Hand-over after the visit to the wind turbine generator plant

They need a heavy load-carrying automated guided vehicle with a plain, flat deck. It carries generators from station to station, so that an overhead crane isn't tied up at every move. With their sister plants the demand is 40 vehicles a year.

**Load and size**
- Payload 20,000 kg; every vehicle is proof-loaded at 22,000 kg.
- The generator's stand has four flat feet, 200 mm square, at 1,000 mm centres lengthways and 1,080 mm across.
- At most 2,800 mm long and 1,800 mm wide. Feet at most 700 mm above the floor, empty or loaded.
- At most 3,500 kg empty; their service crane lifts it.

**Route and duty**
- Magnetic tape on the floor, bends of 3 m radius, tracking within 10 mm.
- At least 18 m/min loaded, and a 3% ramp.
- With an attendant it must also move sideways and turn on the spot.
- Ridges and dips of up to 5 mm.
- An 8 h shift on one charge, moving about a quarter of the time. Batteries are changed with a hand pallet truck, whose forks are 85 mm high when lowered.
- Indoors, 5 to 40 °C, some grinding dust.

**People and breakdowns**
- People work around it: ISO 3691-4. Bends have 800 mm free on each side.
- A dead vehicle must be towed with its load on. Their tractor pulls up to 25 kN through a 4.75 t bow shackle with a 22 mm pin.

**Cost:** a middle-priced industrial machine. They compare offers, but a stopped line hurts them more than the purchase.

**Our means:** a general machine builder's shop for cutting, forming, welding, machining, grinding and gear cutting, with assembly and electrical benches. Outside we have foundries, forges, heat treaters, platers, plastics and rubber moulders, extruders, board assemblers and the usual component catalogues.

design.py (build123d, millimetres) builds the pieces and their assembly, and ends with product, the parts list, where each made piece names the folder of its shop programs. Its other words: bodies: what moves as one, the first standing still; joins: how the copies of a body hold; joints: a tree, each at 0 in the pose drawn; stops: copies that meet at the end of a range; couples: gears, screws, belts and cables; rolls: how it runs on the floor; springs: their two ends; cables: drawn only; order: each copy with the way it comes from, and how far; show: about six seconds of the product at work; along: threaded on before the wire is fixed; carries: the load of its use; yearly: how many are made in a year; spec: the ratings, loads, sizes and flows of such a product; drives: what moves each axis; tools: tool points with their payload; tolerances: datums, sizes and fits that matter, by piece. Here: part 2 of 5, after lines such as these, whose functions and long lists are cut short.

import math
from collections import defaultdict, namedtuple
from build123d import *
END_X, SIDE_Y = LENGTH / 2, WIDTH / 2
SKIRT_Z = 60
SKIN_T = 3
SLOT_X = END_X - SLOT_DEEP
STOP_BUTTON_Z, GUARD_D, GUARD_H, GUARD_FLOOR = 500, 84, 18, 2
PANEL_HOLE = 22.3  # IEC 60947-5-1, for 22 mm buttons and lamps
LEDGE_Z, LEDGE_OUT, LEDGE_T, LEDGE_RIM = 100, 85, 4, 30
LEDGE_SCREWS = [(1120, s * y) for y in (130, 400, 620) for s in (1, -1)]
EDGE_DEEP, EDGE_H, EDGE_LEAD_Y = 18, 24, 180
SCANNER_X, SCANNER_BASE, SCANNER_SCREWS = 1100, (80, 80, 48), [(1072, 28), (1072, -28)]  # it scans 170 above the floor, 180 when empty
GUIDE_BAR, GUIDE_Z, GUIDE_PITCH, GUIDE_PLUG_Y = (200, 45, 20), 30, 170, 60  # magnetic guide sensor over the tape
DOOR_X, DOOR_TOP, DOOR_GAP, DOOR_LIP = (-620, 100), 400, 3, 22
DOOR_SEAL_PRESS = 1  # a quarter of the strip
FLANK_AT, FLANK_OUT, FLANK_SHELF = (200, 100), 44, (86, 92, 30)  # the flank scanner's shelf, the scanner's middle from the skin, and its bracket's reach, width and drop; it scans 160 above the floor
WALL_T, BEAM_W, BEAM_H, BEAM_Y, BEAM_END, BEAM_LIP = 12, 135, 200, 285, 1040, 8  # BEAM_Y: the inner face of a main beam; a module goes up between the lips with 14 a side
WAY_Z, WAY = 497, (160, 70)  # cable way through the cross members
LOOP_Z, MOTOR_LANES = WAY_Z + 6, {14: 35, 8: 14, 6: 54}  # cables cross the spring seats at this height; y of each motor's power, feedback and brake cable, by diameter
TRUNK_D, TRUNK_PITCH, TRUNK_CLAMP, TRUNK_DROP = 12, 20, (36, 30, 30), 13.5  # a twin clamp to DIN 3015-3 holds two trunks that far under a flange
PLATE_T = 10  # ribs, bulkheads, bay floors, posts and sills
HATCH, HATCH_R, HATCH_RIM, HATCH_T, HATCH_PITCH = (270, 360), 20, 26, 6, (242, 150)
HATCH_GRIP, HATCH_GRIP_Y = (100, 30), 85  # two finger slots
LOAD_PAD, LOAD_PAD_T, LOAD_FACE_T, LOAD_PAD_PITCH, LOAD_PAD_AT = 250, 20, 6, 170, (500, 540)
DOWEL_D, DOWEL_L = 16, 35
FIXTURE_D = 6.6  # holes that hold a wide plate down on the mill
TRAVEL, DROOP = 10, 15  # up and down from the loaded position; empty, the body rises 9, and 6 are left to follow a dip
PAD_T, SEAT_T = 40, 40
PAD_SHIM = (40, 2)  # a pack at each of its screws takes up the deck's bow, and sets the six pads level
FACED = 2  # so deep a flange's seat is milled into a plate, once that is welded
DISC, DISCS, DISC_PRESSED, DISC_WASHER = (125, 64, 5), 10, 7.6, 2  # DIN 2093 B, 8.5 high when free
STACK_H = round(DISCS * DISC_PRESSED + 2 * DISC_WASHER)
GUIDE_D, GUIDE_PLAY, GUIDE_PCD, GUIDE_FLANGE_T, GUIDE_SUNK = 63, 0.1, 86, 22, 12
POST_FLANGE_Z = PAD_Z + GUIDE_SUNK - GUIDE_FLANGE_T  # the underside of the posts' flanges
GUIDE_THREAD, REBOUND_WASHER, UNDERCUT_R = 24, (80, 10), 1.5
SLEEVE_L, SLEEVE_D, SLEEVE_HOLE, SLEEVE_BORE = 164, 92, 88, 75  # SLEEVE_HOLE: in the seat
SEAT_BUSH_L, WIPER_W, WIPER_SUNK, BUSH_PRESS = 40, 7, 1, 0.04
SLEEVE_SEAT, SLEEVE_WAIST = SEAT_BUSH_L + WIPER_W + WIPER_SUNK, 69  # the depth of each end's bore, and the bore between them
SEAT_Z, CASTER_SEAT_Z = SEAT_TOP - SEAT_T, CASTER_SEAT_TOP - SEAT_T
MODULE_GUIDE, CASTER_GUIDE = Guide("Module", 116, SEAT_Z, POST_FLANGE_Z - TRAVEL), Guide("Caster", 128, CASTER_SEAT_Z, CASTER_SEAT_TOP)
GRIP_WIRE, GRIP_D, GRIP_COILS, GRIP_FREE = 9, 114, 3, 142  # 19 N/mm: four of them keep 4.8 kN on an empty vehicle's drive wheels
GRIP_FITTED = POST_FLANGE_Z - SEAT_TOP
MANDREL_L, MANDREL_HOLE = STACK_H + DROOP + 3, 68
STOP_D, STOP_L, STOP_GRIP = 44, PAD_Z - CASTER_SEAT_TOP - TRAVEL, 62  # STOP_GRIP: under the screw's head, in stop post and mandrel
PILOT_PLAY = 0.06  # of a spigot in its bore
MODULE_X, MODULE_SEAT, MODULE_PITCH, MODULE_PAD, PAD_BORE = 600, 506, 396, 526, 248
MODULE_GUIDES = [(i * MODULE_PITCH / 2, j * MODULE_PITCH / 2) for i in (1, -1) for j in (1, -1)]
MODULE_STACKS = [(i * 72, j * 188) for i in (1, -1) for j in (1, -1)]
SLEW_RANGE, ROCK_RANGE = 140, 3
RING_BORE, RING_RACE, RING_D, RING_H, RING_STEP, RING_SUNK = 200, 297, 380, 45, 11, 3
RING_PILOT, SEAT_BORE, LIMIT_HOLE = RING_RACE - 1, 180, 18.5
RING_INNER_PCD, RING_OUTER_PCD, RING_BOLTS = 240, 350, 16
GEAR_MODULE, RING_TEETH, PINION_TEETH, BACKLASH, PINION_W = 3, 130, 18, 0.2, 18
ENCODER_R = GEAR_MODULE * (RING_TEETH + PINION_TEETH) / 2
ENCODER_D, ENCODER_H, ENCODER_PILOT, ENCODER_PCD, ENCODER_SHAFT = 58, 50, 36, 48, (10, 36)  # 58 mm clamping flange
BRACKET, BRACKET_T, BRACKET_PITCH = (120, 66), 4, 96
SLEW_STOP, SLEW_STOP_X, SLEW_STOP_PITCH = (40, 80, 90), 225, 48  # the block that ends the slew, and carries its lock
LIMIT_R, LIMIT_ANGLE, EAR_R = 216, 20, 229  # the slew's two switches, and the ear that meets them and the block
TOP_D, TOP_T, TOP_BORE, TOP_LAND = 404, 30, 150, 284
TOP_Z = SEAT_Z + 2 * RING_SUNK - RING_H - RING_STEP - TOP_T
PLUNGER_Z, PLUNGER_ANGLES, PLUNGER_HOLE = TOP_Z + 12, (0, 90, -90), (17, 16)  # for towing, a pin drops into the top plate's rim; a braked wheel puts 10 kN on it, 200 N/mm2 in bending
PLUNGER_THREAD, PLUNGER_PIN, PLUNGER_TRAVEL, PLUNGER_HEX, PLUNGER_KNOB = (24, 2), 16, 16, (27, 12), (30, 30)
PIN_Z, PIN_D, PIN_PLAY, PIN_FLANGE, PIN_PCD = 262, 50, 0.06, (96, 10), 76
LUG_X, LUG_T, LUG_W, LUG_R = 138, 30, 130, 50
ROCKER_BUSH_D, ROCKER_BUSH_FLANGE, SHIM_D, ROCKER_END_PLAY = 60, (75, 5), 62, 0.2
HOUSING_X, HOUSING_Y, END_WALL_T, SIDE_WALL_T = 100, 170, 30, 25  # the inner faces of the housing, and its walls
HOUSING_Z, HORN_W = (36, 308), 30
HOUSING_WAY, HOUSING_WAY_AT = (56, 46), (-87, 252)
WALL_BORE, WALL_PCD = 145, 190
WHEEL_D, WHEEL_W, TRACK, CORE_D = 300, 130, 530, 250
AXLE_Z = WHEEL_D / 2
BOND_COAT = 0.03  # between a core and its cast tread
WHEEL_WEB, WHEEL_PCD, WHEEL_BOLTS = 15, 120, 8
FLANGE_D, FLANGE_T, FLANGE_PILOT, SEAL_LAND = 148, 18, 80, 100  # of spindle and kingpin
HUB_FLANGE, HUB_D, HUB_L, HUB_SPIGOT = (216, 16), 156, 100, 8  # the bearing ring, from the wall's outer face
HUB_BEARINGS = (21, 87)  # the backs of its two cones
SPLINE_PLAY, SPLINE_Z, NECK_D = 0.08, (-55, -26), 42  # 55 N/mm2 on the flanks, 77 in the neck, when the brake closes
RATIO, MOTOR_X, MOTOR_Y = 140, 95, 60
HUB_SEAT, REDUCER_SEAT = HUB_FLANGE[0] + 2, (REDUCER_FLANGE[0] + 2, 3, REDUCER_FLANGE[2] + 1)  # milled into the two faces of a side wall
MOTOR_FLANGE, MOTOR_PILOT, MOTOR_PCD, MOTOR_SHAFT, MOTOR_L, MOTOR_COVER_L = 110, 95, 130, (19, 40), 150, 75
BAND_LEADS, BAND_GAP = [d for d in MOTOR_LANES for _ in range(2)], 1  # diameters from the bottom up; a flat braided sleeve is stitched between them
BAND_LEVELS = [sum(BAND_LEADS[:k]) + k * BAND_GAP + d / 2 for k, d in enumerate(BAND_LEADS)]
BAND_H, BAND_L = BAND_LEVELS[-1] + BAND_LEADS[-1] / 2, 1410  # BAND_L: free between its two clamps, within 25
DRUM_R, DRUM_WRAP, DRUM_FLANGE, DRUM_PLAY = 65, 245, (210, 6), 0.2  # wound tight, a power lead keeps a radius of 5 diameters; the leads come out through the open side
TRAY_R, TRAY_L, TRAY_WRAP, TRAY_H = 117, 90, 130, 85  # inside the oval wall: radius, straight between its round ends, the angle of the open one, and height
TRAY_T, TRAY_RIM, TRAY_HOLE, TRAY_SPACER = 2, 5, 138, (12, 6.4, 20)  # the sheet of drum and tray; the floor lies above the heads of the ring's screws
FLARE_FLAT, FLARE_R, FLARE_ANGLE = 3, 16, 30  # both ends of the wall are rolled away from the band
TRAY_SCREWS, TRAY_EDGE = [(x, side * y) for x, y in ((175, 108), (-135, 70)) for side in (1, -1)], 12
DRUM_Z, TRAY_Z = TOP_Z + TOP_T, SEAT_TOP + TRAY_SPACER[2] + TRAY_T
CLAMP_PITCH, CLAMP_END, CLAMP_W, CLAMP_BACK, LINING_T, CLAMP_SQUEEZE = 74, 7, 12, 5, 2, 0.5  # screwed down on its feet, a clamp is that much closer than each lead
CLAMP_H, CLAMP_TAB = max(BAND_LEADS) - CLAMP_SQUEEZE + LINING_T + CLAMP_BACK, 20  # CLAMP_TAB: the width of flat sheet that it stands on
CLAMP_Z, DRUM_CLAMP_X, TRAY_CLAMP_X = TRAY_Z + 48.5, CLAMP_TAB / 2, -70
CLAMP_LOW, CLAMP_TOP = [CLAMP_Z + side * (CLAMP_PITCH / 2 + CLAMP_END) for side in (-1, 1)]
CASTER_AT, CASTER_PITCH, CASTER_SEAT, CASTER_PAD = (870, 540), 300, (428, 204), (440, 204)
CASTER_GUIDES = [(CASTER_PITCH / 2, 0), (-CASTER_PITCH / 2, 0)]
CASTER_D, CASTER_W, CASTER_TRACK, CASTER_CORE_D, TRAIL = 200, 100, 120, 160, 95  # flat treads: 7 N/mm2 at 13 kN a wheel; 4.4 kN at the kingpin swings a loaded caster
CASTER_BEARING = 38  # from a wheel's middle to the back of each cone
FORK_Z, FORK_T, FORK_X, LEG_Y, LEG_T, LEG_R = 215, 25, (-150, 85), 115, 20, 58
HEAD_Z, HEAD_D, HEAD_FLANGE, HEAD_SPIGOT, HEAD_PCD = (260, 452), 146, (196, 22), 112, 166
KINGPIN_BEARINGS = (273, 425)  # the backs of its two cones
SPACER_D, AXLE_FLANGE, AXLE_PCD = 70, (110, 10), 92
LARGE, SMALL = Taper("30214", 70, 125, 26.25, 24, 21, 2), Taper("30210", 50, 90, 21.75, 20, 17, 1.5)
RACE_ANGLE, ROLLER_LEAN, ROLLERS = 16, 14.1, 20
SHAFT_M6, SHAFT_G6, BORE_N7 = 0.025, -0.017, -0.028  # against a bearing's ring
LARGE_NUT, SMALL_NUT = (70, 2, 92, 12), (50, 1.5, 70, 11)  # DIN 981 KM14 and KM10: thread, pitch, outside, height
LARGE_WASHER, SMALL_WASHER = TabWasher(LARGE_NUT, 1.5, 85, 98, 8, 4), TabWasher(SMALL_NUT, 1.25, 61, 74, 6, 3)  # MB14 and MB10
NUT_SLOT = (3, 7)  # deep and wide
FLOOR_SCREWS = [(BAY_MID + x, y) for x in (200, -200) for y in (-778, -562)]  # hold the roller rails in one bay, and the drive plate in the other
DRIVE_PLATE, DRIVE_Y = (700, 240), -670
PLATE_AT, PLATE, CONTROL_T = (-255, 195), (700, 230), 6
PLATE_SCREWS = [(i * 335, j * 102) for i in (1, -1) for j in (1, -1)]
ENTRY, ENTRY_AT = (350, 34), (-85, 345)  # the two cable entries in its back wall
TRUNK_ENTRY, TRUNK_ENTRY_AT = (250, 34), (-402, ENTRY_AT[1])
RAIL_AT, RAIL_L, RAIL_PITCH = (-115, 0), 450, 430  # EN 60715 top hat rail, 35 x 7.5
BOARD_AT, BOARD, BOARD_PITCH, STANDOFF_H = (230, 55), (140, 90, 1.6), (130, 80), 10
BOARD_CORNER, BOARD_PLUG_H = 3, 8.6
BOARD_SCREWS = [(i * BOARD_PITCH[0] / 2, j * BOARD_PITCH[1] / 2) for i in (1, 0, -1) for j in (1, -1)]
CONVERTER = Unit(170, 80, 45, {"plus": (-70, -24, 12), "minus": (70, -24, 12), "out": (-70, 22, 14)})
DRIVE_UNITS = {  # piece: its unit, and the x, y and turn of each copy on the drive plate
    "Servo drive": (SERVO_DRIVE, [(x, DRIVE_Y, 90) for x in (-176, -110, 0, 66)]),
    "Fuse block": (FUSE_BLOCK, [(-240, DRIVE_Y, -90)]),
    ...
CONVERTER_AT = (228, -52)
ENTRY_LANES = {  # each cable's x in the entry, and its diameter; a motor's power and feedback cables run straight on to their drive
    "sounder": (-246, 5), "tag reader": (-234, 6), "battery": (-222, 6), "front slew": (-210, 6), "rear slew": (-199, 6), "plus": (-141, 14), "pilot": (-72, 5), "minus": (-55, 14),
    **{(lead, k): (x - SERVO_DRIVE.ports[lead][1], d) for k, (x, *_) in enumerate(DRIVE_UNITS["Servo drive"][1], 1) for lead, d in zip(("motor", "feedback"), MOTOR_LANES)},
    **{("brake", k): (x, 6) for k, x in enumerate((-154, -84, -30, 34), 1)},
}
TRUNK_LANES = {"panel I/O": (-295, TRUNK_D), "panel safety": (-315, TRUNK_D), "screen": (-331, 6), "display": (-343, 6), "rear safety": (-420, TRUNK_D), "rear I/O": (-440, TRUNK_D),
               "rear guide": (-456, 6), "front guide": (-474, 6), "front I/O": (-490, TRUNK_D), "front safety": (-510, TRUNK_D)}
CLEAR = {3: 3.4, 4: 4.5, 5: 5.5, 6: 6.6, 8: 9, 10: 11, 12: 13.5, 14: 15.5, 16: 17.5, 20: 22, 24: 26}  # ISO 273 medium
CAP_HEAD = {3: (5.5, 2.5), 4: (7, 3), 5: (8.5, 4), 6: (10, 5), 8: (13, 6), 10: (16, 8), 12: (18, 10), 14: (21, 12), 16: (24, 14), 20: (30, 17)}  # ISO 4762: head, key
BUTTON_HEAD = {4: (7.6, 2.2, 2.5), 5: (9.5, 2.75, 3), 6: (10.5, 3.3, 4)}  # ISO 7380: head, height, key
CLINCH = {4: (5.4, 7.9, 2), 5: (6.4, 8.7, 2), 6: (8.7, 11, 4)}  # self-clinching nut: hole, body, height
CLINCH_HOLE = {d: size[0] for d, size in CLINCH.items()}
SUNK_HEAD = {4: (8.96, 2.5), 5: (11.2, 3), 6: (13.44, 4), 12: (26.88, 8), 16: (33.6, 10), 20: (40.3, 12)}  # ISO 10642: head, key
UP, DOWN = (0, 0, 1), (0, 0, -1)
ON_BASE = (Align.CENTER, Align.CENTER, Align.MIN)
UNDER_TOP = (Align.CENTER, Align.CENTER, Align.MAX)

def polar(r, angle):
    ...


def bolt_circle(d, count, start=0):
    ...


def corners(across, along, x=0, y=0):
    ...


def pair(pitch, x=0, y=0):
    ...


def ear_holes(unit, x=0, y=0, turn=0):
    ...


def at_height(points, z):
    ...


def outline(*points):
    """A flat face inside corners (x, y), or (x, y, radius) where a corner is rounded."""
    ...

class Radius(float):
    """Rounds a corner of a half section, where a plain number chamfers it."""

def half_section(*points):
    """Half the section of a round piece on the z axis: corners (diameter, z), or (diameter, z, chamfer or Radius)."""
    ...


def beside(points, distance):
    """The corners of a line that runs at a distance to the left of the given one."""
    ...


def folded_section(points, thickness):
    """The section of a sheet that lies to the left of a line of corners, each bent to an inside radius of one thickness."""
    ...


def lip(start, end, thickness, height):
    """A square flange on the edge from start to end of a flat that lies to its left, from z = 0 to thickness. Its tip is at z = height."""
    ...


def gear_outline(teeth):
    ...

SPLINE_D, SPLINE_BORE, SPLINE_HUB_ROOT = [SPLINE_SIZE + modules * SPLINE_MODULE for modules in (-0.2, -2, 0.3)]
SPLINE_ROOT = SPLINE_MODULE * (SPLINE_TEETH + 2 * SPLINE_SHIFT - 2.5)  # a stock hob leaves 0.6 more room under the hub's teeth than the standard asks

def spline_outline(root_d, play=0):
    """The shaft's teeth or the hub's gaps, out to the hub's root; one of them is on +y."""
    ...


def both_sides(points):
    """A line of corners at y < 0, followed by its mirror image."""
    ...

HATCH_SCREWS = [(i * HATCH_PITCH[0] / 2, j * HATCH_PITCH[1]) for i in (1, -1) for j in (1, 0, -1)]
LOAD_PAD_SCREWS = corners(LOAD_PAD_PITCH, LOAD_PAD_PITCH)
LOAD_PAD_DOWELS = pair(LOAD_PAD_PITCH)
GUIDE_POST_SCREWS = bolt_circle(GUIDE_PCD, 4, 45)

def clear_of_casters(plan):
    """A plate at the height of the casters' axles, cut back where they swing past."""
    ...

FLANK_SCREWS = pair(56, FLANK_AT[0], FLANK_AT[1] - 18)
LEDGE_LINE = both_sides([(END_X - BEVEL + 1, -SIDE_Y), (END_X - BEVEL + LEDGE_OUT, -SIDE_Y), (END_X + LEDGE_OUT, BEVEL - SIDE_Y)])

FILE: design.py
def make_bumper_ledge():
    folds = beside(LEDGE_LINE, 2 * LEDGE_T)
    back = both_sides([(folds[0][0], 24 - SIDE_Y), (SLOT_X, 24 - SIDE_Y + SLOT_X - folds[0][0], 10)])
    with BuildPart() as ledge:
        extrude(clear_of_casters(outline(*folds, *back[::-1])), LEDGE_T)
        for a, b, rim in zip(folds, folds[1:], (LEDGE_Z - SKIRT_Z, LEDGE_RIM, LEDGE_RIM, LEDGE_RIM, LEDGE_Z - SKIRT_Z)):
            short = (Vector(b) - Vector(a)).normalized() * (LEDGE_T / 2)
            add(lip((a[0] + short.X, a[1] + short.Y), (b[0] - short.X, b[1] - short.Y), LEDGE_T, LEDGE_T - rim))
        with Locations((END_X + LEDGE_OUT, EDGE_LEAD_Y, LEDGE_T - LEDGE_RIM)):
            Box(3 * LEDGE_T, 12, 20, mode=Mode.SUBTRACT)  # the switch edge's lead
        with Locations(LEDGE_SCREWS):
            Hole(CLEAR[10] / 2)
    return ledge.part


def make_stop_guard():
    with BuildPart() as guard:
        revolve(half_section((PANEL_HOLE, 0), (GUARD_D, 0), (GUARD_D, GUARD_FLOOR), (GUARD_D - 8, GUARD_H, 1), (GUARD_D - 18, GUARD_H, 1), (GUARD_D - 28, GUARD_FLOOR), (PANEL_HOLE, GUARD_FLOOR)), Axis.Z)
    return guard.part


def make_hatch_cover():
    with BuildPart() as cover:
        with BuildSketch():
            RectangleRounded(HATCH[0] - 3, HATCH[1] - 3, HATCH_R - 1.5)
            with Locations((0, HATCH_GRIP_Y), (0, -HATCH_GRIP_Y)):
                SlotOverall(*HATCH_GRIP, mode=Mode.SUBTRACT)
        extrude(amount=HATCH_T)
        with Locations(at_height(HATCH_SCREWS, HATCH_T)):
            CounterSinkHole(CLEAR[6] / 2, SUNK_HEAD[6][0] / 2, counter_sink_angle=90)
    return cover.part


def make_load_pad():
    with BuildPart() as plate:
        with BuildSketch():
            RectangleRounded(LOAD_PAD, LOAD_PAD, 15)
        extrude(amount=LOAD_PAD_T)
        with Locations(at_height(LOAD_PAD_SCREWS, LOAD_PAD_T)):
            CounterSinkHole(CLEAR[20] / 2, SUNK_HEAD[20][0] / 2, counter_sink_angle=90)
        with Locations(LOAD_PAD_DOWELS):
            Hole(DOWEL_D / 2)
    return plate.part


def make_load_face():
    with BuildPart() as face:
        with BuildSketch():
            RectangleRounded(LOAD_PAD - 6, LOAD_PAD - 6, 12)
            with Locations(LOAD_PAD_SCREWS):
                Circle(SUNK_HEAD[20][0] / 2 + 2, mode=Mode.SUBTRACT)
        extrude(amount=LOAD_FACE_T)
    return face.part


# ======== Spring seats


def undercut(section, d, z):
    """A half section with a round relief for the grinding wheel, centred on the ground diameter."""
    with BuildSketch() as relieved:
        add(Plane.XZ.to_local_coords(section))
        with Locations((d / 2, z)):
            Circle(UNDERCUT_R, mode=Mode.SUBTRACT)
    return Plane.XZ * relieved.sketch


def post_length(guide):
    """From the flange down to the rebound washer."""
    return POST_FLANGE_Z - guide.top + SLEEVE_L + DROOP


def guide_post(guide):
    """Hangs from its flange, whose underside is at z = 0."""
    d, length = GUIDE_D - GUIDE_PLAY, post_length(guide)
    with BuildPart() as post:
        section = half_section((0, -length), (d, -length, 1.5), (d, 0), (guide.flange, 0, 0.5), (guide.flange, GUIDE_FLANGE_T, 1), (0, GUIDE_FLANGE_T))
        revolve(undercut(section, d, -UNDERCUT_R), Axis.Z)
        with Locations(GUIDE_POST_SCREWS):
            Hole(16 / 2)
        with Locations((0, 0, -length)):
            Cylinder(12 / 2, GUIDE_THREAD + 6, align=ON_BASE, mode=Mode.SUBTRACT)
    return post.part


def make_guide_post():
    return guide_post(MODULE_GUIDE)


def make_caster_post():
    return guide_post(CASTER_GUIDE)


def guide_sleeve(guide):
    """Holds a post's two bushes apart; its shoulder, at z = 0, is welded to the seat's underside."""
    top, neck = guide.top - guide.seat_z, SLEEVE_HOLE - 0.1
    low = top - SLEEVE_L
    with BuildPart() as sleeve:
        revolve(half_section((SLEEVE_BORE, low, 1), (SLEEVE_D, low, 1), (SLEEVE_D, 0), (neck, 0), (neck, top, 1), (SLEEVE_BORE, top, 1), (SLEEVE_BORE, top - SLEEVE_SEAT),
                             (SLEEVE_WAIST, top - SLEEVE_SEAT), (SLEEVE_WAIST, low + SLEEVE_SEAT), (SLEEVE_BORE, low + SLEEVE_SEAT)), Axis.Z)
    return sleeve.part


def make_module_sleeve():
    return guide_sleeve(MODULE_GUIDE)


def make_caster_sleeve():
    return guide_sleeve(CASTER_GUIDE)


def make_rebound_washer():
    d, thick = REBOUND_WASHER
    with BuildPart() as washer:
        Cylinder(d / 2, thick, align=ON_BASE)
        with Locations((0, 0, thick)):
            CounterSinkHole(CLEAR[12] / 2, SUNK_HEAD[12][0] / 2, counter_sink_angle=90)
    return washer.part


def make_pad_shim():
    with BuildPart() as shim:
        Cylinder(PAD_SHIM[0] / 2, PAD_SHIM[1], align=ON_BASE)
        Hole(17 / 2)
    return shim.part


def make_grip_spring():
    with BuildPart() as spring:
        Cylinder(GRIP_D / 2, GRIP_FITTED, align=ON_BASE)
        Hole(GRIP_D / 2 - GRIP_WIRE)
    return spring.part


def screwed_post(d, length):
    with BuildPart() as post:
        revolve(half_section((CLEAR[16], 0), (d, 0, 0.5), (d, length, 1), (26, length), (26, STOP_GRIP), (CLEAR[16], STOP_GRIP)), Axis.Z)
    return post.part


def make_stop_post():
    return screwed_post(STOP_D, STOP_L)


def make_spring_mandrel():
    return screwed_post(GUIDE_D, MANDREL_L)


def lead_in(part, d, z):
    """The round edges of one diameter at one height."""
    return part.edges().filter_by(GeomType.CIRCLE).filter_by(lambda e: abs(2 * e.radius - d) < 0.2 and abs(e.arc_center.Z - z) < 0.01)


LIMIT_SPOTS = [polar(LIMIT_R, side * LIMIT_ANGLE) for side in (1, -1)]
HEAD_SCREWS, HEAD_SEAT, HEAD_FACE = bolt_circle(HEAD_PCD, 4, 45), HEAD_FLANGE[0] + 1, CASTER_SEAT_Z + FACED
SLEW_STOP_SCREWS = [(SLEW_STOP_X, side * SLEW_STOP_PITCH / 2) for side in (1, -1)]
BRACKET_SCREWS = [(-ENCODER_R - 6, side * BRACKET_PITCH / 2) for side in (1, -1)]


def make_module_seat():
    with BuildPart() as seat:
        with BuildSketch():
            RectangleRounded(MODULE_SEAT, MODULE_SEAT, (MODULE_SEAT - MODULE_PITCH) / 2)
            Circle(SEAT_BORE / 2, mode=Mode.SUBTRACT)
            with Locations((-ENCODER_R - 30, 0)):
                SlotCenterToCenter(60, ENCODER_D + 8, mode=Mode.SUBTRACT)
        extrude(amount=SEAT_T)
        Cylinder(RING_PILOT / 2, RING_SUNK, align=ON_BASE, mode=Mode.SUBTRACT)  # H8 pilot for the slewing ring
        for spots, d in ((MODULE_GUIDES, SLEEVE_HOLE), (bolt_circle(RING_INNER_PCD, RING_BOLTS) + SLEW_STOP_SCREWS, CLEAR[16]), (MODULE_STACKS, 16), (LIMIT_SPOTS, LIMIT_HOLE), (corners(440, 200), FIXTURE_D)):
            with Locations(spots):
                Hole(d / 2)
        with Locations(BRACKET_SCREWS):
            Cylinder(6 / 2, 22, align=ON_BASE, mode=Mode.SUBTRACT)
        with Locations(at_height(TRAY_SCREWS, SEAT_T)):
            Hole(6 / 2, 22)
        chamfer(lead_in(seat, SLEEVE_HOLE, 0) + lead_in(seat, RING_PILOT, 0), 0.8)
    return seat.part


def make_caster_seat():
    with BuildPart() as seat:
        with BuildSketch():
            long, wide = CASTER_SEAT
            add(outline(*both_sides([(-long / 2, -55, 40), (-90, -wide / 2, 40), (90, -wide / 2, 40), (long / 2, -55, 40)])))
        extrude(amount=SEAT_T)
        Cylinder(HEAD_SEAT / 2, FACED, align=ON_BASE, mode=Mode.SUBTRACT)
        for spots, d in ((CASTER_GUIDES, SLEEVE_HOLE), ([(0, 0)], HEAD_SPIGOT), (HEAD_SCREWS, CLEAR[16]), (corners(210, 140), FIXTURE_D)):
            with Locations(spots):
                Hole(d / 2)
        chamfer(lead_in(seat, SLEEVE_HOLE, 0) + lead_in(seat, HEAD_SPIGOT, FACED), 0.8)
    return seat.part


# ======== Drive modules

TOP_BOLTS = [p for p in bolt_circle(RING_OUTER_PCD, RING_BOLTS, 180 / RING_BOLTS) if abs(p[1]) > LUG_W / 2]  # none where the lugs stand
PIN_SCREWS = bolt_circle(PIN_PCD, 3, 90)
HUB_SCREWS, REDUCER_SCREWS = bolt_circle(WALL_PCD, 4), bolt_circle(WALL_PCD, 4, 45)
WALL_FACE = HOUSING_Y + SIDE_WALL_T - FACED  # the bearing ring's seat
HUB_FACE = (TRACK + WHEEL_W) / 2 - WHEEL_WEB - WALL_FACE  # where the wheel seats, from the wall
ENCODER_SCREWS = bolt_circle(ENCODER_PCD, 3, 90)
PINION_HUB = (30, 13)
DRUM_SCREWS = bolt_circle(TOP_BORE + 40, 4, 45)  # these holes also hold the top plate on the mill


def make_top_plate():
    def flank(r):
        """Half the ear's angle at a radius: at the end of the slew its flank lies flat on the stop."""
        return 180 - SLEW_RANGE - math.degrees(math.asin(SLEW_STOP[1] / 2 / r))

    with BuildPart() as plate:
        with BuildSketch():
            with BuildLine():
                rim = CenterArc((0, 0), EAR_R, 180 - flank(EAR_R), 2 * flank(EAR_R))
                Polyline(rim @ 1, *[polar(RING_D / 2, 180 + side * flank(RING_D / 2)) for side in (1, -1)], rim @ 0)
            make_face()
            Circle(TOP_D / 2)
            Circle(TOP_BORE / 2, mode=Mode.SUBTRACT)
        extrude(amount=TOP_T)
        with BuildSketch(Plane.XY.offset(TOP_T)):
            Circle(RING_D / 2)  # H8 pilot for the slewing ring
            Circle(TOP_LAND / 2, mode=Mode.SUBTRACT)
        extrude(amount=-RING_SUNK, mode=Mode.SUBTRACT)
        chamfer(lead_in(plate, RING_D, TOP_T), 0.8)
        for spots, d in ((TOP_BOLTS, CLEAR[16]), (DRUM_SCREWS, FIXTURE_D)):
            with Locations(spots):
                Hole(d / 2)
        with Locations([Plane((*polar(TOP_D / 2, angle), PLUNGER_Z - TOP_Z), x_dir=UP, z_dir=(*polar(1, angle), 0)) for angle in PLUNGER_ANGLES]):
            Hole(PLUNGER_HOLE[0] / 2, PLUNGER_HOLE[1])
    return plate.part


def make_slew_stop():
    """Hangs under the seat from z = 0; the lock's plunger is screwed through it."""
    with BuildPart() as block:
        Box(*SLEW_STOP, align=UNDER_TOP)
        with Locations([(0, y) for _, y in SLEW_STOP_SCREWS]):
            Hole(16 / 2, 38)
        with Locations(Plane((0, 0, PLUNGER_Z - SEAT_Z), x_dir=UP, z_dir=(1, 0, 0))):
            Hole(PLUNGER_THREAD[0] / 2)
    return block.part


def pivot_outline(top, left, right, radius):
    """A plate that hangs from a straight edge at y = top, and is round about the origin."""
    def touch(x, side):
        return polar(radius, math.degrees(math.atan2(top, x) + side * math.acos(radius / math.hypot(x, top))))

    with BuildSketch() as blank:
        with BuildLine():
            Polyline(touch(right, -1), (right, top), (left, top), touch(left, 1))
            ThreePointArc(touch(left, 1), (0, -radius), touch(right, -1))
        make_face()
    return blank.sketch


def make_rocker_lug():
    with BuildPart() as lug:
        extrude(pivot_outline(TOP_Z - PIN_Z, -LUG_W / 2, LUG_W / 2, LUG_R), LUG_T, dir=UP)
        Hole(PIN_D / 2)
        chamfer(lead_in(lug, PIN_D, LUG_T), 0.8)
        with Locations(PIN_SCREWS):
            Hole(8 / 2)
    return lug.part


def make_rocker_pin():
    d, length = PIN_D - PIN_PLAY, LUG_X + LUG_T - HOUSING_X
    with BuildPart() as pin:
        revolve(undercut(half_section((0, -length), (d, -length, 2), (d, 0), (PIN_FLANGE[0], 0, 0.5), (*PIN_FLANGE, 1), (0, PIN_FLANGE[1])), d, -UNDERCUT_R), Axis.Z)
        with Locations(PIN_SCREWS):
            Hole(CLEAR[8] / 2)
    return pin.part


def make_housing_end():
    """Seen from outside; the motor passes through the window."""
    low, high, window = HOUSING_Z[0] + 5, HOUSING_Z[1] - 5, MOTOR_FLANGE + 6
    with BuildPart() as wall:
        with BuildSketch():
            add(outline((-HOUSING_Y, low), (HOUSING_Y, low), (HOUSING_Y, high), (LUG_W / 2, high), (LUG_R / 2, high + 14, 20), (-LUG_R / 2, high + 14, 20), (-LUG_W / 2, high), (-HOUSING_Y, high)))
            with Locations((-MOTOR_Y, AXLE_Z)):
                RectangleRounded(window, window, 8, mode=Mode.SUBTRACT)
            with Locations(HOUSING_WAY_AT):
                SlotOverall(*HOUSING_WAY, mode=Mode.SUBTRACT)
        extrude(amount=END_WALL_T)
        with Locations((0, PIN_Z)):
            Hole(ROCKER_BUSH_D / 2)
        chamfer(lead_in(wall, ROCKER_BUSH_D, END_WALL_T), 0.8)
        with Locations((140, 275), (140, 75), (-145, 75), (-145, 275)):
            Hole(FIXTURE_D / 2)
    return wall.part


def make_housing_side():
    """About the wheel's axis; the horn on top meets the top plate at the end of the rocker's swing."""
    half, low, high = HOUSING_X + END_WALL_T + 8, HOUSING_Z[0] - AXLE_Z, HOUSING_Z[1] - AXLE_Z
    rock = math.radians(ROCK_RANGE)
    horn = PIN_Z - AXLE_Z + (TOP_Z - PIN_Z - (HOUSING_Y + SIDE_WALL_T) * math.sin(rock)) / math.cos(rock)
    with BuildPart() as wall:
        extrude(outline((-half, low, 5), (half, low, 5), (half, high, 5), (HORN_W / 2 + 4, high, 8), (HORN_W / 2, horn), (-HORN_W / 2, horn), (-HORN_W / 2 - 4, high, 8), (-half, high, 5)), SIDE_WALL_T)
        with Locations((0, 0, SIDE_WALL_T)):
            Hole(HUB_SEAT / 2, FACED)
        with BuildSketch():
            RectangleRounded(REDUCER_SEAT[0], REDUCER_SEAT[0], REDUCER_SEAT[2])
        extrude(amount=REDUCER_SEAT[1], mode=Mode.SUBTRACT)
        for spots, d in (([(0, 0)], WALL_BORE), (HUB_SCREWS, 12), (REDUCER_SCREWS, CLEAR[12]), (pair(160, 0, 130) + pair(170, 0, -95), FIXTURE_D)):
            with Locations(spots):
                Hole(d / 2)
        chamfer(lead_in(wall, WALL_BORE, SIDE_WALL_T - FACED), 0.8)
    return wall.part


def make_bearing_ring():
    """Carries the wheel's two bearings; z = 0 lies on the housing's wall."""
    spigot, seat = WALL_BORE - PILOT_PLAY, LARGE.d + BORE_N7
    inner, outer = HUB_BEARINGS[0] + LARGE.width, HUB_BEARINGS[1] - LARGE.width
    with BuildPart() as ring:
        revolve(half_section((seat, -HUB_SPIGOT, 1), (spigot, -HUB_SPIGOT, 1), (spigot, 0), (HUB_FLANGE[0], 0, 0.5), (*HUB_FLANGE, 1), (HUB_D + 6, HUB_FLANGE[1]), (HUB_D, HUB_FLANGE[1] + 3),
                             (HUB_D, HUB_L, 1.5), (seat, HUB_L, 1), (seat, outer), (LARGE.d - 11, outer), (LARGE.d - 11, inner), (seat, inner)), Axis.Z)
        with Locations(HUB_SCREWS + REDUCER_SCREWS):
            Hole(CLEAR[12] / 2)
    return ring.part


def tab_slot(washer, start, end):
    """What the mill takes out of a thread on its -x side, for a tab washer's inner tab."""
    with BuildPart() as slot:
        with BuildSketch(Plane((washer.deep - washer.nut[0] / 2, 0, (start + end) / 2), x_dir=UP, z_dir=(-1, 0, 0))):
            SlotCenterToCenter(abs(end - start), washer.tab)
        extrude(amount=washer.deep + 1)
    return slot.part


SPINDLE_THREAD_Z = HUB_BEARINGS[0] - LARGE_NUT[3] - 5

def make_wheel_spindle():
    """The flanged shaft between reducer and wheel; z = 0 lies on the housing's wall."""
    seat, relief, flange = LARGE.bore + SHAFT_M6, HUB_BEARINGS[0], HUB_FACE - FLANGE_T
    with BuildPart() as spindle:
        section = half_section((0, SPLINE_Z[0]), (SPLINE_D, SPLINE_Z[0], 1), (SPLINE_D, SPLINE_Z[1]), (NECK_D, SPLINE_Z[1]), (NECK_D, SPINDLE_THREAD_Z), (LARGE_NUT[0], SPINDLE_THREAD_Z, 1.5),
                               (LARGE_NUT[0], relief), (LARGE.bore - 3, relief), (LARGE.bore - 3, relief + 4), (seat, relief + 4), (seat, HUB_BEARINGS[1]), (SEAL_LAND, HUB_BEARINGS[1], 1.5),
                               (SEAL_LAND, flange), (FLANGE_D, flange, 1), (FLANGE_D, HUB_FACE, 1), (FLANGE_PILOT - PILOT_PLAY, HUB_FACE), (FLANGE_PILOT - PILOT_PLAY, HUB_FACE + 12, 1), (0, HUB_FACE + 12))
        revolve(undercut(section, seat, HUB_BEARINGS[1] - UNDERCUT_R), Axis.Z)
        with Locations(bolt_circle(WHEEL_PCD, WHEEL_BOLTS)):
            Hole(14 / 2)
        with BuildSketch(Plane.XY.offset(SPLINE_Z[0])):
            Circle(SPLINE_D / 2 + 1)
            add(spline_outline(SPLINE_ROOT, SPLINE_PLAY), mode=Mode.SUBTRACT)
        extrude(amount=SPLINE_Z[1] - SPLINE_Z[0], mode=Mode.SUBTRACT)
        add(tab_slot(LARGE_WASHER, SPINDLE_THREAD_Z, relief), mode=Mode.SUBTRACT)
    return spindle.part


DRIVE_DISH = [(HUB_FLANGE[0] + 10, -WHEEL_W), (HUB_FLANGE[0] - 16, -WHEEL_WEB - 12, Radius(10)), (HUB_FLANGE[0] - 40, -WHEEL_WEB)]  # stays as cast


def make_drive_core():
    """A dished wheel centre that reaches over the bearing ring; its outer face is at z = 0."""
    with BuildPart() as core:
        revolve(half_section((FLANGE_PILOT, 0, 1), (CORE_D, 0, 2), (CORE_D, -WHEEL_W, 2), *DRIVE_DISH, (FLANGE_PILOT, -WHEEL_WEB)), Axis.Z)
        with Locations(bolt_circle(WHEEL_PCD, WHEEL_BOLTS)):
            Hole(CLEAR[14] / 2)
    return core.part


def make_encoder_bracket():
    with BuildPart() as plate:
        with BuildSketch():
            RectangleRounded(*BRACKET, 8)
            Circle(ENCODER_PILOT / 2 + 0.15, mode=Mode.SUBTRACT)
            with Locations(ENCODER_SCREWS):
                Circle(CLEAR[4] / 2, mode=Mode.SUBTRACT)
            with Locations([(y, -x - ENCODER_R) for x, y in BRACKET_SCREWS]):
                SlotCenterToCenter(4, CLEAR[6], rotation=90, mode=Mode.SUBTRACT)  # sets the mesh
        extrude(amount=BRACKET_T)
    return plate.part


def make_encoder_pinion():
    with BuildPart() as pinion:
        extrude(gear_outline(PINION_TEETH), PINION_W, dir=UP)
        Cylinder(PINION_HUB[0] / 2, PINION_W + PINION_HUB[1], align=ON_BASE)
        Hole(ENCODER_SHAFT[0] / 2)
        with BuildSketch(Plane.YZ):
            with Locations((0, PINION_W + PINION_HUB[1] / 2)):
                Circle(5 / 2)
        extrude(amount=PINION_HUB[0], mode=Mode.SUBTRACT)
    return pinion.part


def make_drum_flange():
    with BuildPart() as flange:
        Cylinder(DRUM_FLANGE[0] / 2, DRUM_FLANGE[1], align=ON_BASE)
        Hole(DRUM_R + DRUM_PLAY / 2)
        with Locations(DRUM_SCREWS):
            Hole(6 / 2)
    return flange.part


def clamp_screws(x):
    return [(x, CLAMP_Z + side * CLAMP_PITCH / 2) for side in (1, -1)]


def clamp_tab(x, low):
    """The flat end of drum or tray wall that carries a band clamp."""
    with BuildSketch() as tab:
        with Locations((x, (low + CLAMP_TOP) / 2)):
            Rectangle(CLAMP_TAB, CLAMP_TOP - low)
        with Locations(clamp_screws(x)):
            Circle(CLINCH_HOLE[4] / 2, mode=Mode.SUBTRACT)
    return tab.sketch


def rolled_section(x, radius, start, angle):
    """The guide's sheet, rolled to that inside radius about (x, 0)."""
    with BuildSketch() as section:
        with BuildLine():
            inside, outside = [CenterArc((x, 0), r, start, angle, mode=Mode.PRIVATE) for r in (radius, radius + TRAY_T)]
            add([inside, outside])
            for end in (0, 1):
                Line(inside @ end, outside @ end)
        make_face()
    return section.sketch


def make_cable_drum():
    with BuildPart() as drum:
        extrude(Pos(0, 0, DRUM_Z) * rolled_section(0, DRUM_R - TRAY_T, 90, DRUM_WRAP), CLAMP_TOP - DRUM_Z, dir=UP)
        extrude(Plane.XZ.offset(-DRUM_R) * clamp_tab(DRUM_CLAMP_X, CLAMP_LOW), TRAY_T)
    return drum.part


def make_tray_floor():
    ends = sorted({x + math.copysign(TRAY_EDGE, x) for x, _ in TRAY_SCREWS})
    with BuildPart() as floor:
        with BuildSketch():
            add(outline(*both_sides([(x, -TRAY_R - TRAY_RIM, TRAY_EDGE) for x in ends])))
            with Locations((TRAY_L, 0)):
                Circle(TRAY_R + TRAY_RIM)
            Circle(TRAY_HOLE / 2, mode=Mode.SUBTRACT)
            with Locations(TRAY_SCREWS):
                Circle(CLEAR[6] / 2, mode=Mode.SUBTRACT)
        extrude(amount=TRAY_T)
    return floor.part


def flare_section():
    """An end of the tray's wall, running toward -x from (0, TRAY_R)."""
    with BuildSketch() as section:
        with Locations((-FLARE_FLAT / 2, TRAY_R + TRAY_T / 2)):
            Rectangle(FLARE_FLAT, TRAY_T)
        add(Pos(0, TRAY_R + TRAY_T + FLARE_R) * rolled_section(-FLARE_FLAT, FLARE_R, 270 - FLARE_ANGLE, FLARE_ANGLE))
    return section.sketch


def make_tray_wall():
    root = TRAY_CLAMP_X + CLAMP_TAB / 2
    with BuildPart() as wall:
        with BuildSketch(Plane.XY.offset(TRAY_Z)):
            for start, side in ((root, 1), (0, -1)):
                with Locations(((start + TRAY_L) / 2, side * (TRAY_R + TRAY_T / 2))):
                    Rectangle(TRAY_L - start, TRAY_T)
            add(rolled_section(TRAY_L, TRAY_R, -90, 180))
            add(rolled_section(0, TRAY_R, 270 - TRAY_WRAP, TRAY_WRAP))
            add(Rot(0, 0, 180 - TRAY_WRAP) * flare_section().mirror(Plane.YZ))
        extrude(amount=TRAY_H)
        extrude(Plane.XZ.offset(-TRAY_R - TRAY_T) * clamp_tab(TRAY_CLAMP_X, TRAY_Z), TRAY_T)
        extrude(Pos(root - CLAMP_TAB, 0, TRAY_Z) * flare_section(), CLAMP_TOP - TRAY_Z, dir=UP)
    return wall.part


def clamp_jaw():
    """The corners of the stepped face that presses the band's three pairs of leads onto the sheet."""
    steps = [(level - BAND_H / 2 + (d if k % 2 else -d) / 4, d - CLAMP_SQUEEZE) for k, (d, level) in enumerate(zip(BAND_LEADS, BAND_LEVELS))]
    return [(-BAND_H / 2, 0), (-BAND_H / 2, steps[0][1]), *steps[1:-1], (BAND_H / 2, steps[-1][1]), (BAND_H / 2, 0)]


def make_band_clamp():
    """Its feet stand on y = 0."""
    half = CLAMP_PITCH / 2 + CLAMP_END
    with BuildPart() as clamp:
        extrude(outline((-half, 0), *beside(clamp_jaw(), LINING_T), (half, 0), (half, CLAMP_H, 2), (-half, CLAMP_H, 2)), CLAMP_W)
        with Locations([Plane((x, CLAMP_H, CLAMP_W / 2), z_dir=(0, 1, 0)) for x, _ in pair(CLAMP_PITCH)]):
            CounterSinkHole(CLEAR[4] / 2, SUNK_HEAD[4][0] / 2, counter_sink_angle=90)
    return clamp.part


# ======== Casters

KINGPIN_Z, KINGPIN_SEAT = FORK_Z + FORK_T - FACED, FLANGE_D + 2
KINGPIN_STEP = KINGPIN_BEARINGS[1] - SMALL.width - 8  # where the upper seat begins
KINGPIN_TOP = KINGPIN_BEARINGS[1] + SMALL_NUT[3] + 5
KINGPIN_SCREWS = bolt_circle(WHEEL_PCD, 4, 45)
AXLE_SCREWS = bolt_circle(AXLE_PCD, 3, 90)
CONE_Y = CASTER_TRACK / 2 + CASTER_BEARING  # the outermost cones' backs


def make_fork_plate():
    with BuildPart() as plate:
        with BuildSketch():
            with Locations((sum(FORK_X) / 2, 0)):
                RectangleRounded(FORK_X[1] - FORK_X[0], 2 * (LEG_Y + LEG_T + 10), 10)
        extrude(amount=FORK_T)
        with Locations((0, 0, FORK_T)):
            Hole(KINGPIN_SEAT / 2, FACED)
        for spots, d in (([(0, 0)], FLANGE_PILOT), (KINGPIN_SCREWS, CLEAR[14]), (corners(170, 160, sum(FORK_X) / 2), FIXTURE_D)):
            with Locations(spots):
                Hole(d / 2)
        chamfer(lead_in(plate, FLANGE_PILOT, FORK_T - FACED), 0.8)
    return plate.part


def make_fork_leg():
    with BuildPart() as leg:
        extrude(pivot_outline(FORK_Z - CASTER_D / 2, FORK_X[0] + TRAIL + 10, FORK_X[1] + TRAIL - 10, LEG_R), LEG_T, dir=UP)
        for spots, d in (([(0, 0)], SPACER_D), (AXLE_SCREWS, 8), ([(-25, 98), (120, 98), (70, 50)], FIXTURE_D)):
            with Locations(spots):
                Hole(d / 2)
    return leg.part


def make_kingpin():
    low, high = LARGE.bore + SHAFT_M6, SMALL.bore + SHAFT_M6
    (lower, upper), flange = KINGPIN_BEARINGS, KINGPIN_Z + FLANGE_T
    with BuildPart() as pin:
        section = half_section((0, KINGPIN_Z - 12), (FLANGE_PILOT - PILOT_PLAY, KINGPIN_Z - 12, 1), (FLANGE_PILOT - PILOT_PLAY, KINGPIN_Z), (FLANGE_D, KINGPIN_Z, 1), (FLANGE_D, flange, 1),
                               (SEAL_LAND, flange), (SEAL_LAND, lower, 1.5), (low, lower), (low, lower + LARGE.width), (LARGE.bore - 4, lower + LARGE.width + 2), (SMALL.bore + 8, KINGPIN_STEP),
                               (high, KINGPIN_STEP), (high, upper - 4), (SMALL.bore - 2.4, upper - 4), (SMALL.bore - 2.4, upper), (SMALL_NUT[0], upper), (SMALL_NUT[0], KINGPIN_TOP, 1.2), (0, KINGPIN_TOP))
        revolve(undercut(undercut(section, low, lower + UNDERCUT_R), high, KINGPIN_STEP + UNDERCUT_R), Axis.Z)
        with Locations(at_height(KINGPIN_SCREWS, flange)):
            Hole(14 / 2)
        add(tab_slot(SMALL_WASHER, KINGPIN_TOP, upper), mode=Mode.SUBTRACT)
    return pin.part


def make_swivel_head():
    low, high = LARGE.d + BORE_N7, SMALL.d + BORE_N7
    lower, upper = KINGPIN_BEARINGS[0] + LARGE.width, KINGPIN_BEARINGS[1] - SMALL.width
    spigot, flange = HEAD_SPIGOT - PILOT_PLAY, HEAD_FACE - HEAD_FLANGE[1]
    with BuildPart() as head:
        revolve(half_section((low, HEAD_Z[0], 1), (HEAD_D, HEAD_Z[0], 1.5), (HEAD_D, flange), (HEAD_FLANGE[0], flange, 1), (HEAD_FLANGE[0], HEAD_FACE, 0.5), (spigot, HEAD_FACE), (spigot, HEAD_Z[1], 1),
                             (high, HEAD_Z[1], 1), (high, upper), (SMALL.d - 8, upper), (SMALL.d - 8, upper - 15), (LARGE.d - 11, lower + 15), (LARGE.d - 11, lower), (low, lower)), Axis.Z)
        with Locations(at_height(HEAD_SCREWS, HEAD_FACE)):
            Hole(16 / 2)
    return head.part


def make_caster_axle():
    d, face, top = SMALL.bore + SHAFT_G6, LEG_Y + LEG_T, LEG_Y + LEG_T + AXLE_FLANGE[1]
    end, crest = -face - SMALL_NUT[3] - 4, SMALL_NUT[0] - 0.05  # 6g: the cones slide over the thread
    with BuildPart() as axle:
        section = half_section((0, end), (crest, end, 1.2), (crest, -face - 1), (SMALL.bore - 2.4, -face - 1), (SMALL.bore - 2.4, 3 - face), (d, 3 - face), (d, face),
                               (AXLE_FLANGE[0], face, 0.5), (AXLE_FLANGE[0], top, 1), (0, top))
        revolve(undercut(section, d, face - UNDERCUT_R), Axis.Z)
        with Locations(AXLE_SCREWS):
            Hole(CLEAR[8] / 2)
    return axle.part


def make_caster_core():
    seat, half, cup = SMALL.d + BORE_N7, CASTER_W / 2, CASTER_BEARING - SMALL.width
    with BuildPart() as core:
        side = [(SMALL.d - 8, cup), (seat, cup), (seat, half, 1), (CASTER_CORE_D, half, 2)]
        revolve(half_section(*side, *[(p[0], -p[1], *p[2:]) for p in side[::-1]]), Axis.Z)
    return core.part


def spacer(d, length, stock=0):
    bore, low, high = SMALL.bore + 0.1, -stock, length + stock
    with BuildPart() as ring:
        revolve(half_section((bore, low, 0.5 + stock), (d, low, 1 + stock), (d, high, 1 + stock), (bore, high, 0.5 + stock)), Axis.Z)
    return ring.part


def make_outer_spacer():
    return spacer(SPACER_D - 0.04, LEG_Y + LEG_T - CONE_Y)


def make_middle_spacer():
    return spacer(SPACER_D, CASTER_TRACK - 2 * CASTER_BEARING)


def make_cone_spacer(stock=0):
    """Turned with stock on both faces, and ground to suit its wheel's measured bearings, for 0.05 of end play."""
    return spacer(SMALL.bore + 10, 2 * (CASTER_BEARING - SMALL.cone), stock)


# ======== What carries the electrics

STANDOFF_SPOTS = [(BOARD_AT[0] + x, BOARD_AT[1] + y) for x, y in BOARD_SCREWS]
GUIDE_LEG_X = SLOT_X + 3
GUIDE_SCREWS = pair(GUIDE_PITCH, 0, GUIDE_Z + 28)


def make_guide_bracket():
    top = LEDGE_Z - LEDGE_T
    with BuildPart() as bracket:
        extrude(Plane.XZ * folded_section([(LEDGE_SCREWS[0][0] + 18, top), (GUIDE_LEG_X, top), (GUIDE_LEG_X, GUIDE_Z + 12)], SKIN_T), LEDGE_SCREWS[0][1] + 20, both=True)
        with Locations(LEDGE_SCREWS[:2]):
            Hole(CLEAR[10] / 2)
        with Locations(Plane.YZ), Locations(GUIDE_SCREWS):
            Cylinder(CLINCH_HOLE[5] / 2, GUIDE_LEG_X + SKIN_T, align=ON_BASE, mode=Mode.SUBTRACT)
    return bracket.part


FLANK_SCANNER_SCREWS = [(FLANK_OUT + x - SCANNER_X, y) for x, y in SCANNER_SCREWS]


def make_flank_bracket():
    """A shelf outside a side skin, its top at z = 0; x points away from the skin."""
    reach, wide, drop = FLANK_SHELF
    with BuildPart() as bracket:
        extrude(Plane.XZ * folded_section([(reach, 0), (0, 0), (0, -drop)], SKIN_T), wide / 2, both=True)
        fillet(bracket.edges().filter_by(Axis.Z).group_by(Axis.X)[-1], 10)
        with Locations(FLANK_SCANNER_SCREWS):
            Hole(CLEAR[6] / 2)
        with Locations(Plane.YZ), Locations([(x - FLANK_AT[0], z - FLANK_AT[1]) for x, z in FLANK_SCREWS]):
            Hole(CLEAR[6] / 2)
    return bracket.part


def make_drive_plate():
    """Lies on the far bay's floor, which takes the drives' heat."""
    with BuildPart() as plate:
        with BuildSketch():
            with Locations((PLATE_AT[0], DRIVE_Y)):
                RectangleRounded(*DRIVE_PLATE, 8)
        extrude(amount=CONTROL_T)
        for spots, d in (([p for unit, spots in DRIVE_UNITS.values() for spot in spots for p in ear_holes(unit, *spot)], 5), (FLOOR_SCREWS, CLEAR[6])):
            with Locations(spots):
                Hole(d / 2)
    return plate.part


def make_control_plate():
    with BuildPart() as plate:
        with BuildSketch():
            RectangleRounded(*PLATE, 8)
        extrude(amount=CONTROL_T)
        for spots, d in ((PLATE_SCREWS, CLEAR[6]), (ear_holes(CONVERTER, *CONVERTER_AT) + pair(RAIL_PITCH, *RAIL_AT), 5), (STANDOFF_SPOTS, 3)):
            with Locations(spots):
                Hole(d / 2)
    return plate.part


def make_controller_board():
    with BuildPart() as board:
        with BuildSketch():
            RectangleRounded(*BOARD[:2], BOARD_CORNER)
            with Locations(BOARD_SCREWS):
                Circle(3.2 / 2, mode=Mode.SUBTRACT)
        extrude(amount=BOARD[2])
    return board.part


# ======== Bought: screws, bearings, seals and springs


def key_socket(across, z):
    with BuildSketch(Plane.XY.offset(z)) as socket:
        RegularPolygon(across / 2, 6, major_radius=False)
    return socket.sketch


def make_cap_screw(d, length):
    head, key = CAP_HEAD[d]
    with BuildPart() as screw:
        revolve(half_section((0, -length), (d, -length, min(0.12 * d, 0.6)), (d, 0), (head, 0), (head, d, d / 10), (0, d)), Axis.Z)
        extrude(key_socket(key, d), -0.55 * d, mode=Mode.SUBTRACT)
    return screw.part


def make_button_screw(d, length):
    head, high, key = BUTTON_HEAD[d]
    with BuildPart() as screw:
        with BuildSketch(Plane.XZ):
            with BuildLine():
                Polyline((0.2 * head, high), (0, high), (0, -length), (0.4 * d, -length), (d / 2, 0.1 * d - length), (d / 2, 0), (head / 2, 0), (head / 2, 0.15 * high))
                RadiusArc((0.2 * head, high), (head / 2, 0.15 * high), 0.55 * head)
            make_face()
        revolve(axis=Axis.Z)
        extrude(key_socket(key, high), -0.6 * high, mode=Mode.SUBTRACT)
    return screw.part


def make_sunk_screw(d, length):
    head, key = SUNK_HEAD[d]
    with BuildPart() as screw:
        revolve(half_section((0, -length), (d, -length, 0.6), (d, (d - head) / 2), (head, 0), (0, 0)), Axis.Z)
        extrude(key_socket(key, 0), -0.35 * d, mode=Mode.SUBTRACT)
    return screw.part


def make_set_screw():
    with BuildPart() as screw:
        revolve(half_section((0, -10), (5, -10, 0.6), (5, 0), (0, 0)), Axis.Z)
        extrude(key_socket(2.5, 0), -3, mode=Mode.SUBTRACT)
    return screw.part


def make_clinch_nut(d):
    hole, body, high = CLINCH[d]
    with BuildPart() as nut:
        revolve(half_section((d, -0.9), (hole, -0.9), (hole, 0), (body, 0), (body, high), (d, high)), Axis.Z)
    return nut.part


def make_dowel():
    with BuildPart() as pin:
        revolve(half_section((0, 0), (DOWEL_D, 0, 1.6), (DOWEL_D, DOWEL_L, 1.6), (0, DOWEL_L)), Axis.Z)
    return pin.part


def make_seat_bush():
    with BuildPart() as bush:
        revolve(half_section((GUIDE_D, 0, 0.8), (SLEEVE_BORE + BUSH_PRESS, 0, 1), (SLEEVE_BORE + BUSH_PRESS, SEAT_BUSH_L, 1), (GUIDE_D, SEAT_BUSH_L, 0.8)), Axis.Z)
    return bush.part


def make_post_wiper():
    """Its lip looks up."""
    rod = GUIDE_D - GUIDE_PLAY
    with BuildPart() as wiper:
        revolve(half_section((rod + 2, 0), (SLEEVE_BORE, 0, 0.5), (SLEEVE_BORE, WIPER_W), (SLEEVE_BORE - 4, WIPER_W), (rod + 5, WIPER_W - 3), (rod + 2, WIPER_W), (rod, WIPER_W), (rod + 2, WIPER_W - 4)), Axis.Z)
    return wiper.part


def make_rocker_bush():
    """Its flange lies under z = 0."""
    d, (flange, thick) = ROCKER_BUSH_D + BUSH_PRESS, ROCKER_BUSH_FLANGE
    with BuildPart() as bush:
        revolve(half_section((PIN_D, -thick, 0.8), (flange, -thick, 0.5), (flange, 0), (d, 0), (d, END_WALL_T, 1), (PIN_D, END_WALL_T, 0.8)), Axis.Z)
    return bush.part


SHIM_T = LUG_X - HOUSING_X - END_WALL_T - ROCKER_BUSH_FLANGE[1] - ROCKER_END_PLAY


def make_rocker_shim():
    """As many rings as fill the gap that welding leaves."""
    with BuildPart() as shim:
        Cylinder(SHIM_D / 2, SHIM_T, align=ON_BASE)
        Hole(PIN_D / 2 + 0.05)
    return shim.part


def make_standoff():
    with BuildPart() as post:
        extrude(key_socket(5.5, 0), STANDOFF_H)
        Cylinder(3 / 2, 5, align=UNDER_TOP)
        with Locations((0, 0, STANDOFF_H)):
            Hole(3 / 2, 6)
    return post.part


def make_slotted_nut(size):
    thread, _, d, high = size
    with BuildPart() as nut:
        revolve(half_section((thread, 0), (d - 8, 0), (d, 2.5), (d, high), (thread, high)), Axis.Z)
        with PolarLocations(d / 2, 4):
            Box(2 * NUT_SLOT[0], NUT_SLOT[1], 2 * high, mode=Mode.SUBTRACT)
    return nut.part


def make_tab_washer(size):
    """Its inner tab lies on -x, and the outer one on +x is bent up into a slot of the nut."""
    bore, floor, wide = size.nut[0] + 0.1, size.nut[2] / 2 - NUT_SLOT[0] + 0.1, NUT_SLOT[1] - 1
    with BuildPart() as washer:
        with BuildSketch():
            Circle(size.ring / 2)
            with Locations([Rot(0, 0, 360 * k / 17) * Pos(size.d / 4, 0) for k in range(1, 17)]):
                Rectangle(size.d / 2, wide)
            with Locations((floor / 2, 0)):
                Rectangle(floor, wide)
            Circle(bore / 2, mode=Mode.SUBTRACT)
            with Locations((-bore / 2, 0)):
                Rectangle(2 * size.deep - 1, size.tab - 0.3)
        extrude(amount=size.thick)
        with Locations((floor + size.thick / 2, 0)):
            Box(size.thick, wide, size.thick + 6, align=ON_BASE)
    return washer.part


def make_panel_nut(thread=22):
    with BuildPart() as nut:
        extrude(key_socket(thread + 5, 0), 5)
        Hole(thread / 2)
    return nut.part


def roller_apex(size):
    """Where the cones of a taper roller bearing meet, the cup's back being z = 0."""
    middle, r = size.width - 0.53 * size.cone, (size.bore + size.d) / 4
    return middle - r / math.tan(math.radians(ROLLER_LEAN)), r / math.sin(math.radians(ROLLER_LEAN))


def make_bearing_cup(size):
    apex, slope = roller_apex(size)[0], 2 * math.tan(math.radians(RACE_ANGLE))
    with BuildPart() as cup:
        revolve(half_section((0.08 - apex * slope, 0), (size.d, 0, 1.5), (size.d, size.cup), (0.08 + (size.cup - apex) * slope, size.cup)), Axis.Z)
    return cup.part


def make_bearing_cone(size):
    """The inner ring with its rollers."""
    apex, reach = roller_apex(size)
    taper, slope = math.tan(math.radians(RACE_ANGLE - ROLLER_LEAN)), 2 * math.tan(math.radians(2 * ROLLER_LEAN - RACE_ANGLE))
    front, low, high, long = size.width - size.cone, size.width - 0.87 * size.cone, size.width - 0.19 * size.cone, 0.6 * size.cone
    small, large, rib = (low - apex) * slope + 0.4, (high - apex) * slope + 0.4, reach * taper
    with BuildPart() as cone:
        revolve(half_section((size.bore, front), (small + rib / 2, front), (small + rib / 2, low - 1), (small, low - 1), (small, low), (large, high), (large + 1.4 * rib, high),
                             (large + 1.4 * rib, size.width), (size.bore, size.width, size.corner)), Axis.Z)
        with Locations([Rot(0, 0, 360 * (k + 0.5) / ROLLERS) * Pos(0, 0, apex) * Rot(0, ROLLER_LEAN, 0) * Pos(0, 0, reach) for k in range(ROLLERS)]):
            Cone((reach - long / 2) * taper, (reach + long / 2) * taper, long)
    return cone.part


def make_shaft_seal(shaft, d, wide):
    """DIN 3760 A, its air side on z = 0."""
    with BuildPart() as seal:
        revolve(half_section((shaft + 4, 0), (d, 0, 0.7), (d, wide, 0.7), (d - 5, wide), (d - 5, 2.8), (shaft + 6, 2.8), (shaft + 7, 9.5), (shaft + 4.5, 9.5), (shaft, 7.2), (shaft + 4, 2.8)), Axis.Z)
    return seal.part


def make_sealing_cap():
    with BuildPart() as cap:
        revolve(half_section((0, 0), (SMALL.d, 0, 0.7), (SMALL.d, -8, 0.7), (SMALL.d - 6, -8), (SMALL.d - 6, -2.5), (0, -2.5)), Axis.Z)
    return cap.part


def make_spring_stack():
    """The discs face each other in turn, on a hardened washer and under a wave spring that lies flat; drawn as pressed by the rated load."""
    d, bore, thick = DISC
    rise, land = DISC_PRESSED - thick, 4
    outside, inside = [(d + 3, 0), (d + 3, DISC_WASHER), (d, DISC_WASHER)], [(bore, 0), (bore, DISC_WASHER), (d - land, DISC_WASHER)]
    for z in (DISC_WASHER + 2 * k * DISC_PRESSED for k in range(DISCS // 2)):
        top = z + 2 * DISC_PRESSED
        outside += [(d, z + thick), (bore + land, z + DISC_PRESSED), (d, top - thick)]
        inside += [(bore, z + rise), (bore, top - rise), (d - land, top)]
    outside += [(d, STACK_H - DISC_WASHER), (d + 3, STACK_H - DISC_WASHER), (d + 3, STACK_H)]
    inside += [(bore, STACK_H - DISC_WASHER), (bore, STACK_H)]
    with BuildPart() as stack:
        revolve(half_section(*outside, *inside[::-1]), Axis.Z)
    return stack.part


def make_tyre(core, d, wide):
    bore, half = core + 2 * BOND_COAT, wide / 2 - 3
    with BuildPart() as tyre:
        revolve(half_section((bore, -wide / 2), (d, -half, Radius(5)), (d, half, Radius(5)), (bore, wide / 2)), Axis.Z)
    return tyre.part


def make_grommet(wide, high, radius, plate):
    """Edging for a hole in a plate that lies from z = 0 to its thickness."""
    with BuildPart() as grommet:
        for grow, start, deep, mode in ((0, 0, plate, Mode.ADD), (3, -2, 2, Mode.ADD), (3, plate, 2, Mode.ADD), (-3, -2, plate + 4, Mode.SUBTRACT)):
            with BuildSketch(Plane.XY.offset(start)):
                if 2 * radius < high:
                    RectangleRounded(wide + 2 * grow, high + 2 * grow, radius + grow)
                elif wide > high:
                    SlotOverall(wide + 2 * grow, high + 2 * grow)
                else:
                    Circle(radius + grow)
            extrude(amount=deep, mode=mode)
    return grommet.part


def cable_insert(wide, high, plate, holes):
    """A slit rubber insert that fills a way in a plate, and grips a cable in each of its holes (x, y, diameter)."""
    with BuildPart() as insert:
        add(make_grommet(wide, high, high / 2, plate))
        with BuildSketch():
            SlotOverall(wide, high) if wide > high else Circle(high / 2)
        extrude(amount=plate)
        for x, y, d in holes:
            with Locations((x, y)):
                Hole(d / 2)
    return insert.part


def make_cable_clamp():
    """Holds a module's cables where they reach the frame."""
    lanes = [(side * y, d) for d, y in MOTOR_LANES.items() for side in (1, -1)] + [(0, ENTRY_LANES["front slew"][1])]
    return cable_insert(*WAY, WALL_T, [(y, LOOP_Z - WAY_Z, d) for y, d in lanes])


def make_clamp_lining():
    with BuildPart() as lining:
        extrude(outline(*clamp_jaw(), *beside(clamp_jaw(), LINING_T)[::-1]), CLAMP_W)
    return lining.part


def make_tray_spacer():
    d, bore, length = TRAY_SPACER
    with BuildPart() as sleeve:
        Cylinder(d / 2, length, align=ON_BASE)
        Hole(bore / 2)
    return sleeve.part


def make_cable_entry():
    return cable_insert(*ENTRY, PLATE_T, [(x - ENTRY_AT[0], 0, d) for x, d in ENTRY_LANES.values()])


def make_trunk_entry():
    return cable_insert(*TRUNK_ENTRY, PLATE_T, [(x - TRUNK_ENTRY_AT[0], 0, d) for x, d in TRUNK_LANES.values()])


def make_trunk_clamp():
    """Lies on its flange at z = 0; its two halves and its cover plate are drawn as one"""
    with BuildPart() as clamp:
        with BuildSketch(Plane.YZ):
            with Locations((0, TRUNK_CLAMP[2] / 2)):
                RectangleRounded(TRUNK_CLAMP[0], TRUNK_CLAMP[2], 2)
            with Locations(pair(TRUNK_PITCH, 0, TRUNK_DROP)):
                Circle(TRUNK_D / 2, mode=Mode.SUBTRACT)
        extrude(amount=TRUNK_CLAMP[1] / 2, both=True)
        Hole(CLEAR[6] / 2)
    return clamp.part


def make_door_seal():
    """Lies in the gap round three sides of a door, and wipes its edge."""
    rim = [(DOOR_X[1], SKIRT_Z), (DOOR_X[1], DOOR_TOP), (DOOR_X[0], DOOR_TOP), (DOOR_X[0], SKIRT_Z)]
    with BuildPart() as seal:
        extrude(outline(rim[0], (*rim[1], 6), (*rim[2], 6), rim[3], *beside(rim, DOOR_GAP + DOOR_SEAL_PRESS)[::-1]), SKIN_T)
    return seal.part


P_CLIP_D = 14  # diameter of the cable, pipe or hose that it holds
P_CLIP_W = 12  # width of the steel band
P_CLIP_T = 0.8  # thickness of the band
P_CLIP_LINER = 1.5  # thickness of the rubber under the band
P_CLIP_BEND = 1.5  # inner radius of the upper leg's bend
P_CLIP_HOLE = 5.3  # screw hole
P_CLIP_HX = 14.0  # from the bundle's axis to the screw
P_CLIP_END = 20.0  # from the bundle's axis to the legs' end
P_CLIP_RUN = 6.48  # straight rubber on the lower leg
P_CLIP_ARC = 292  # how far the rubber goes round the loop
P_CLIP_WIDE = 14.4  # width over the rubber
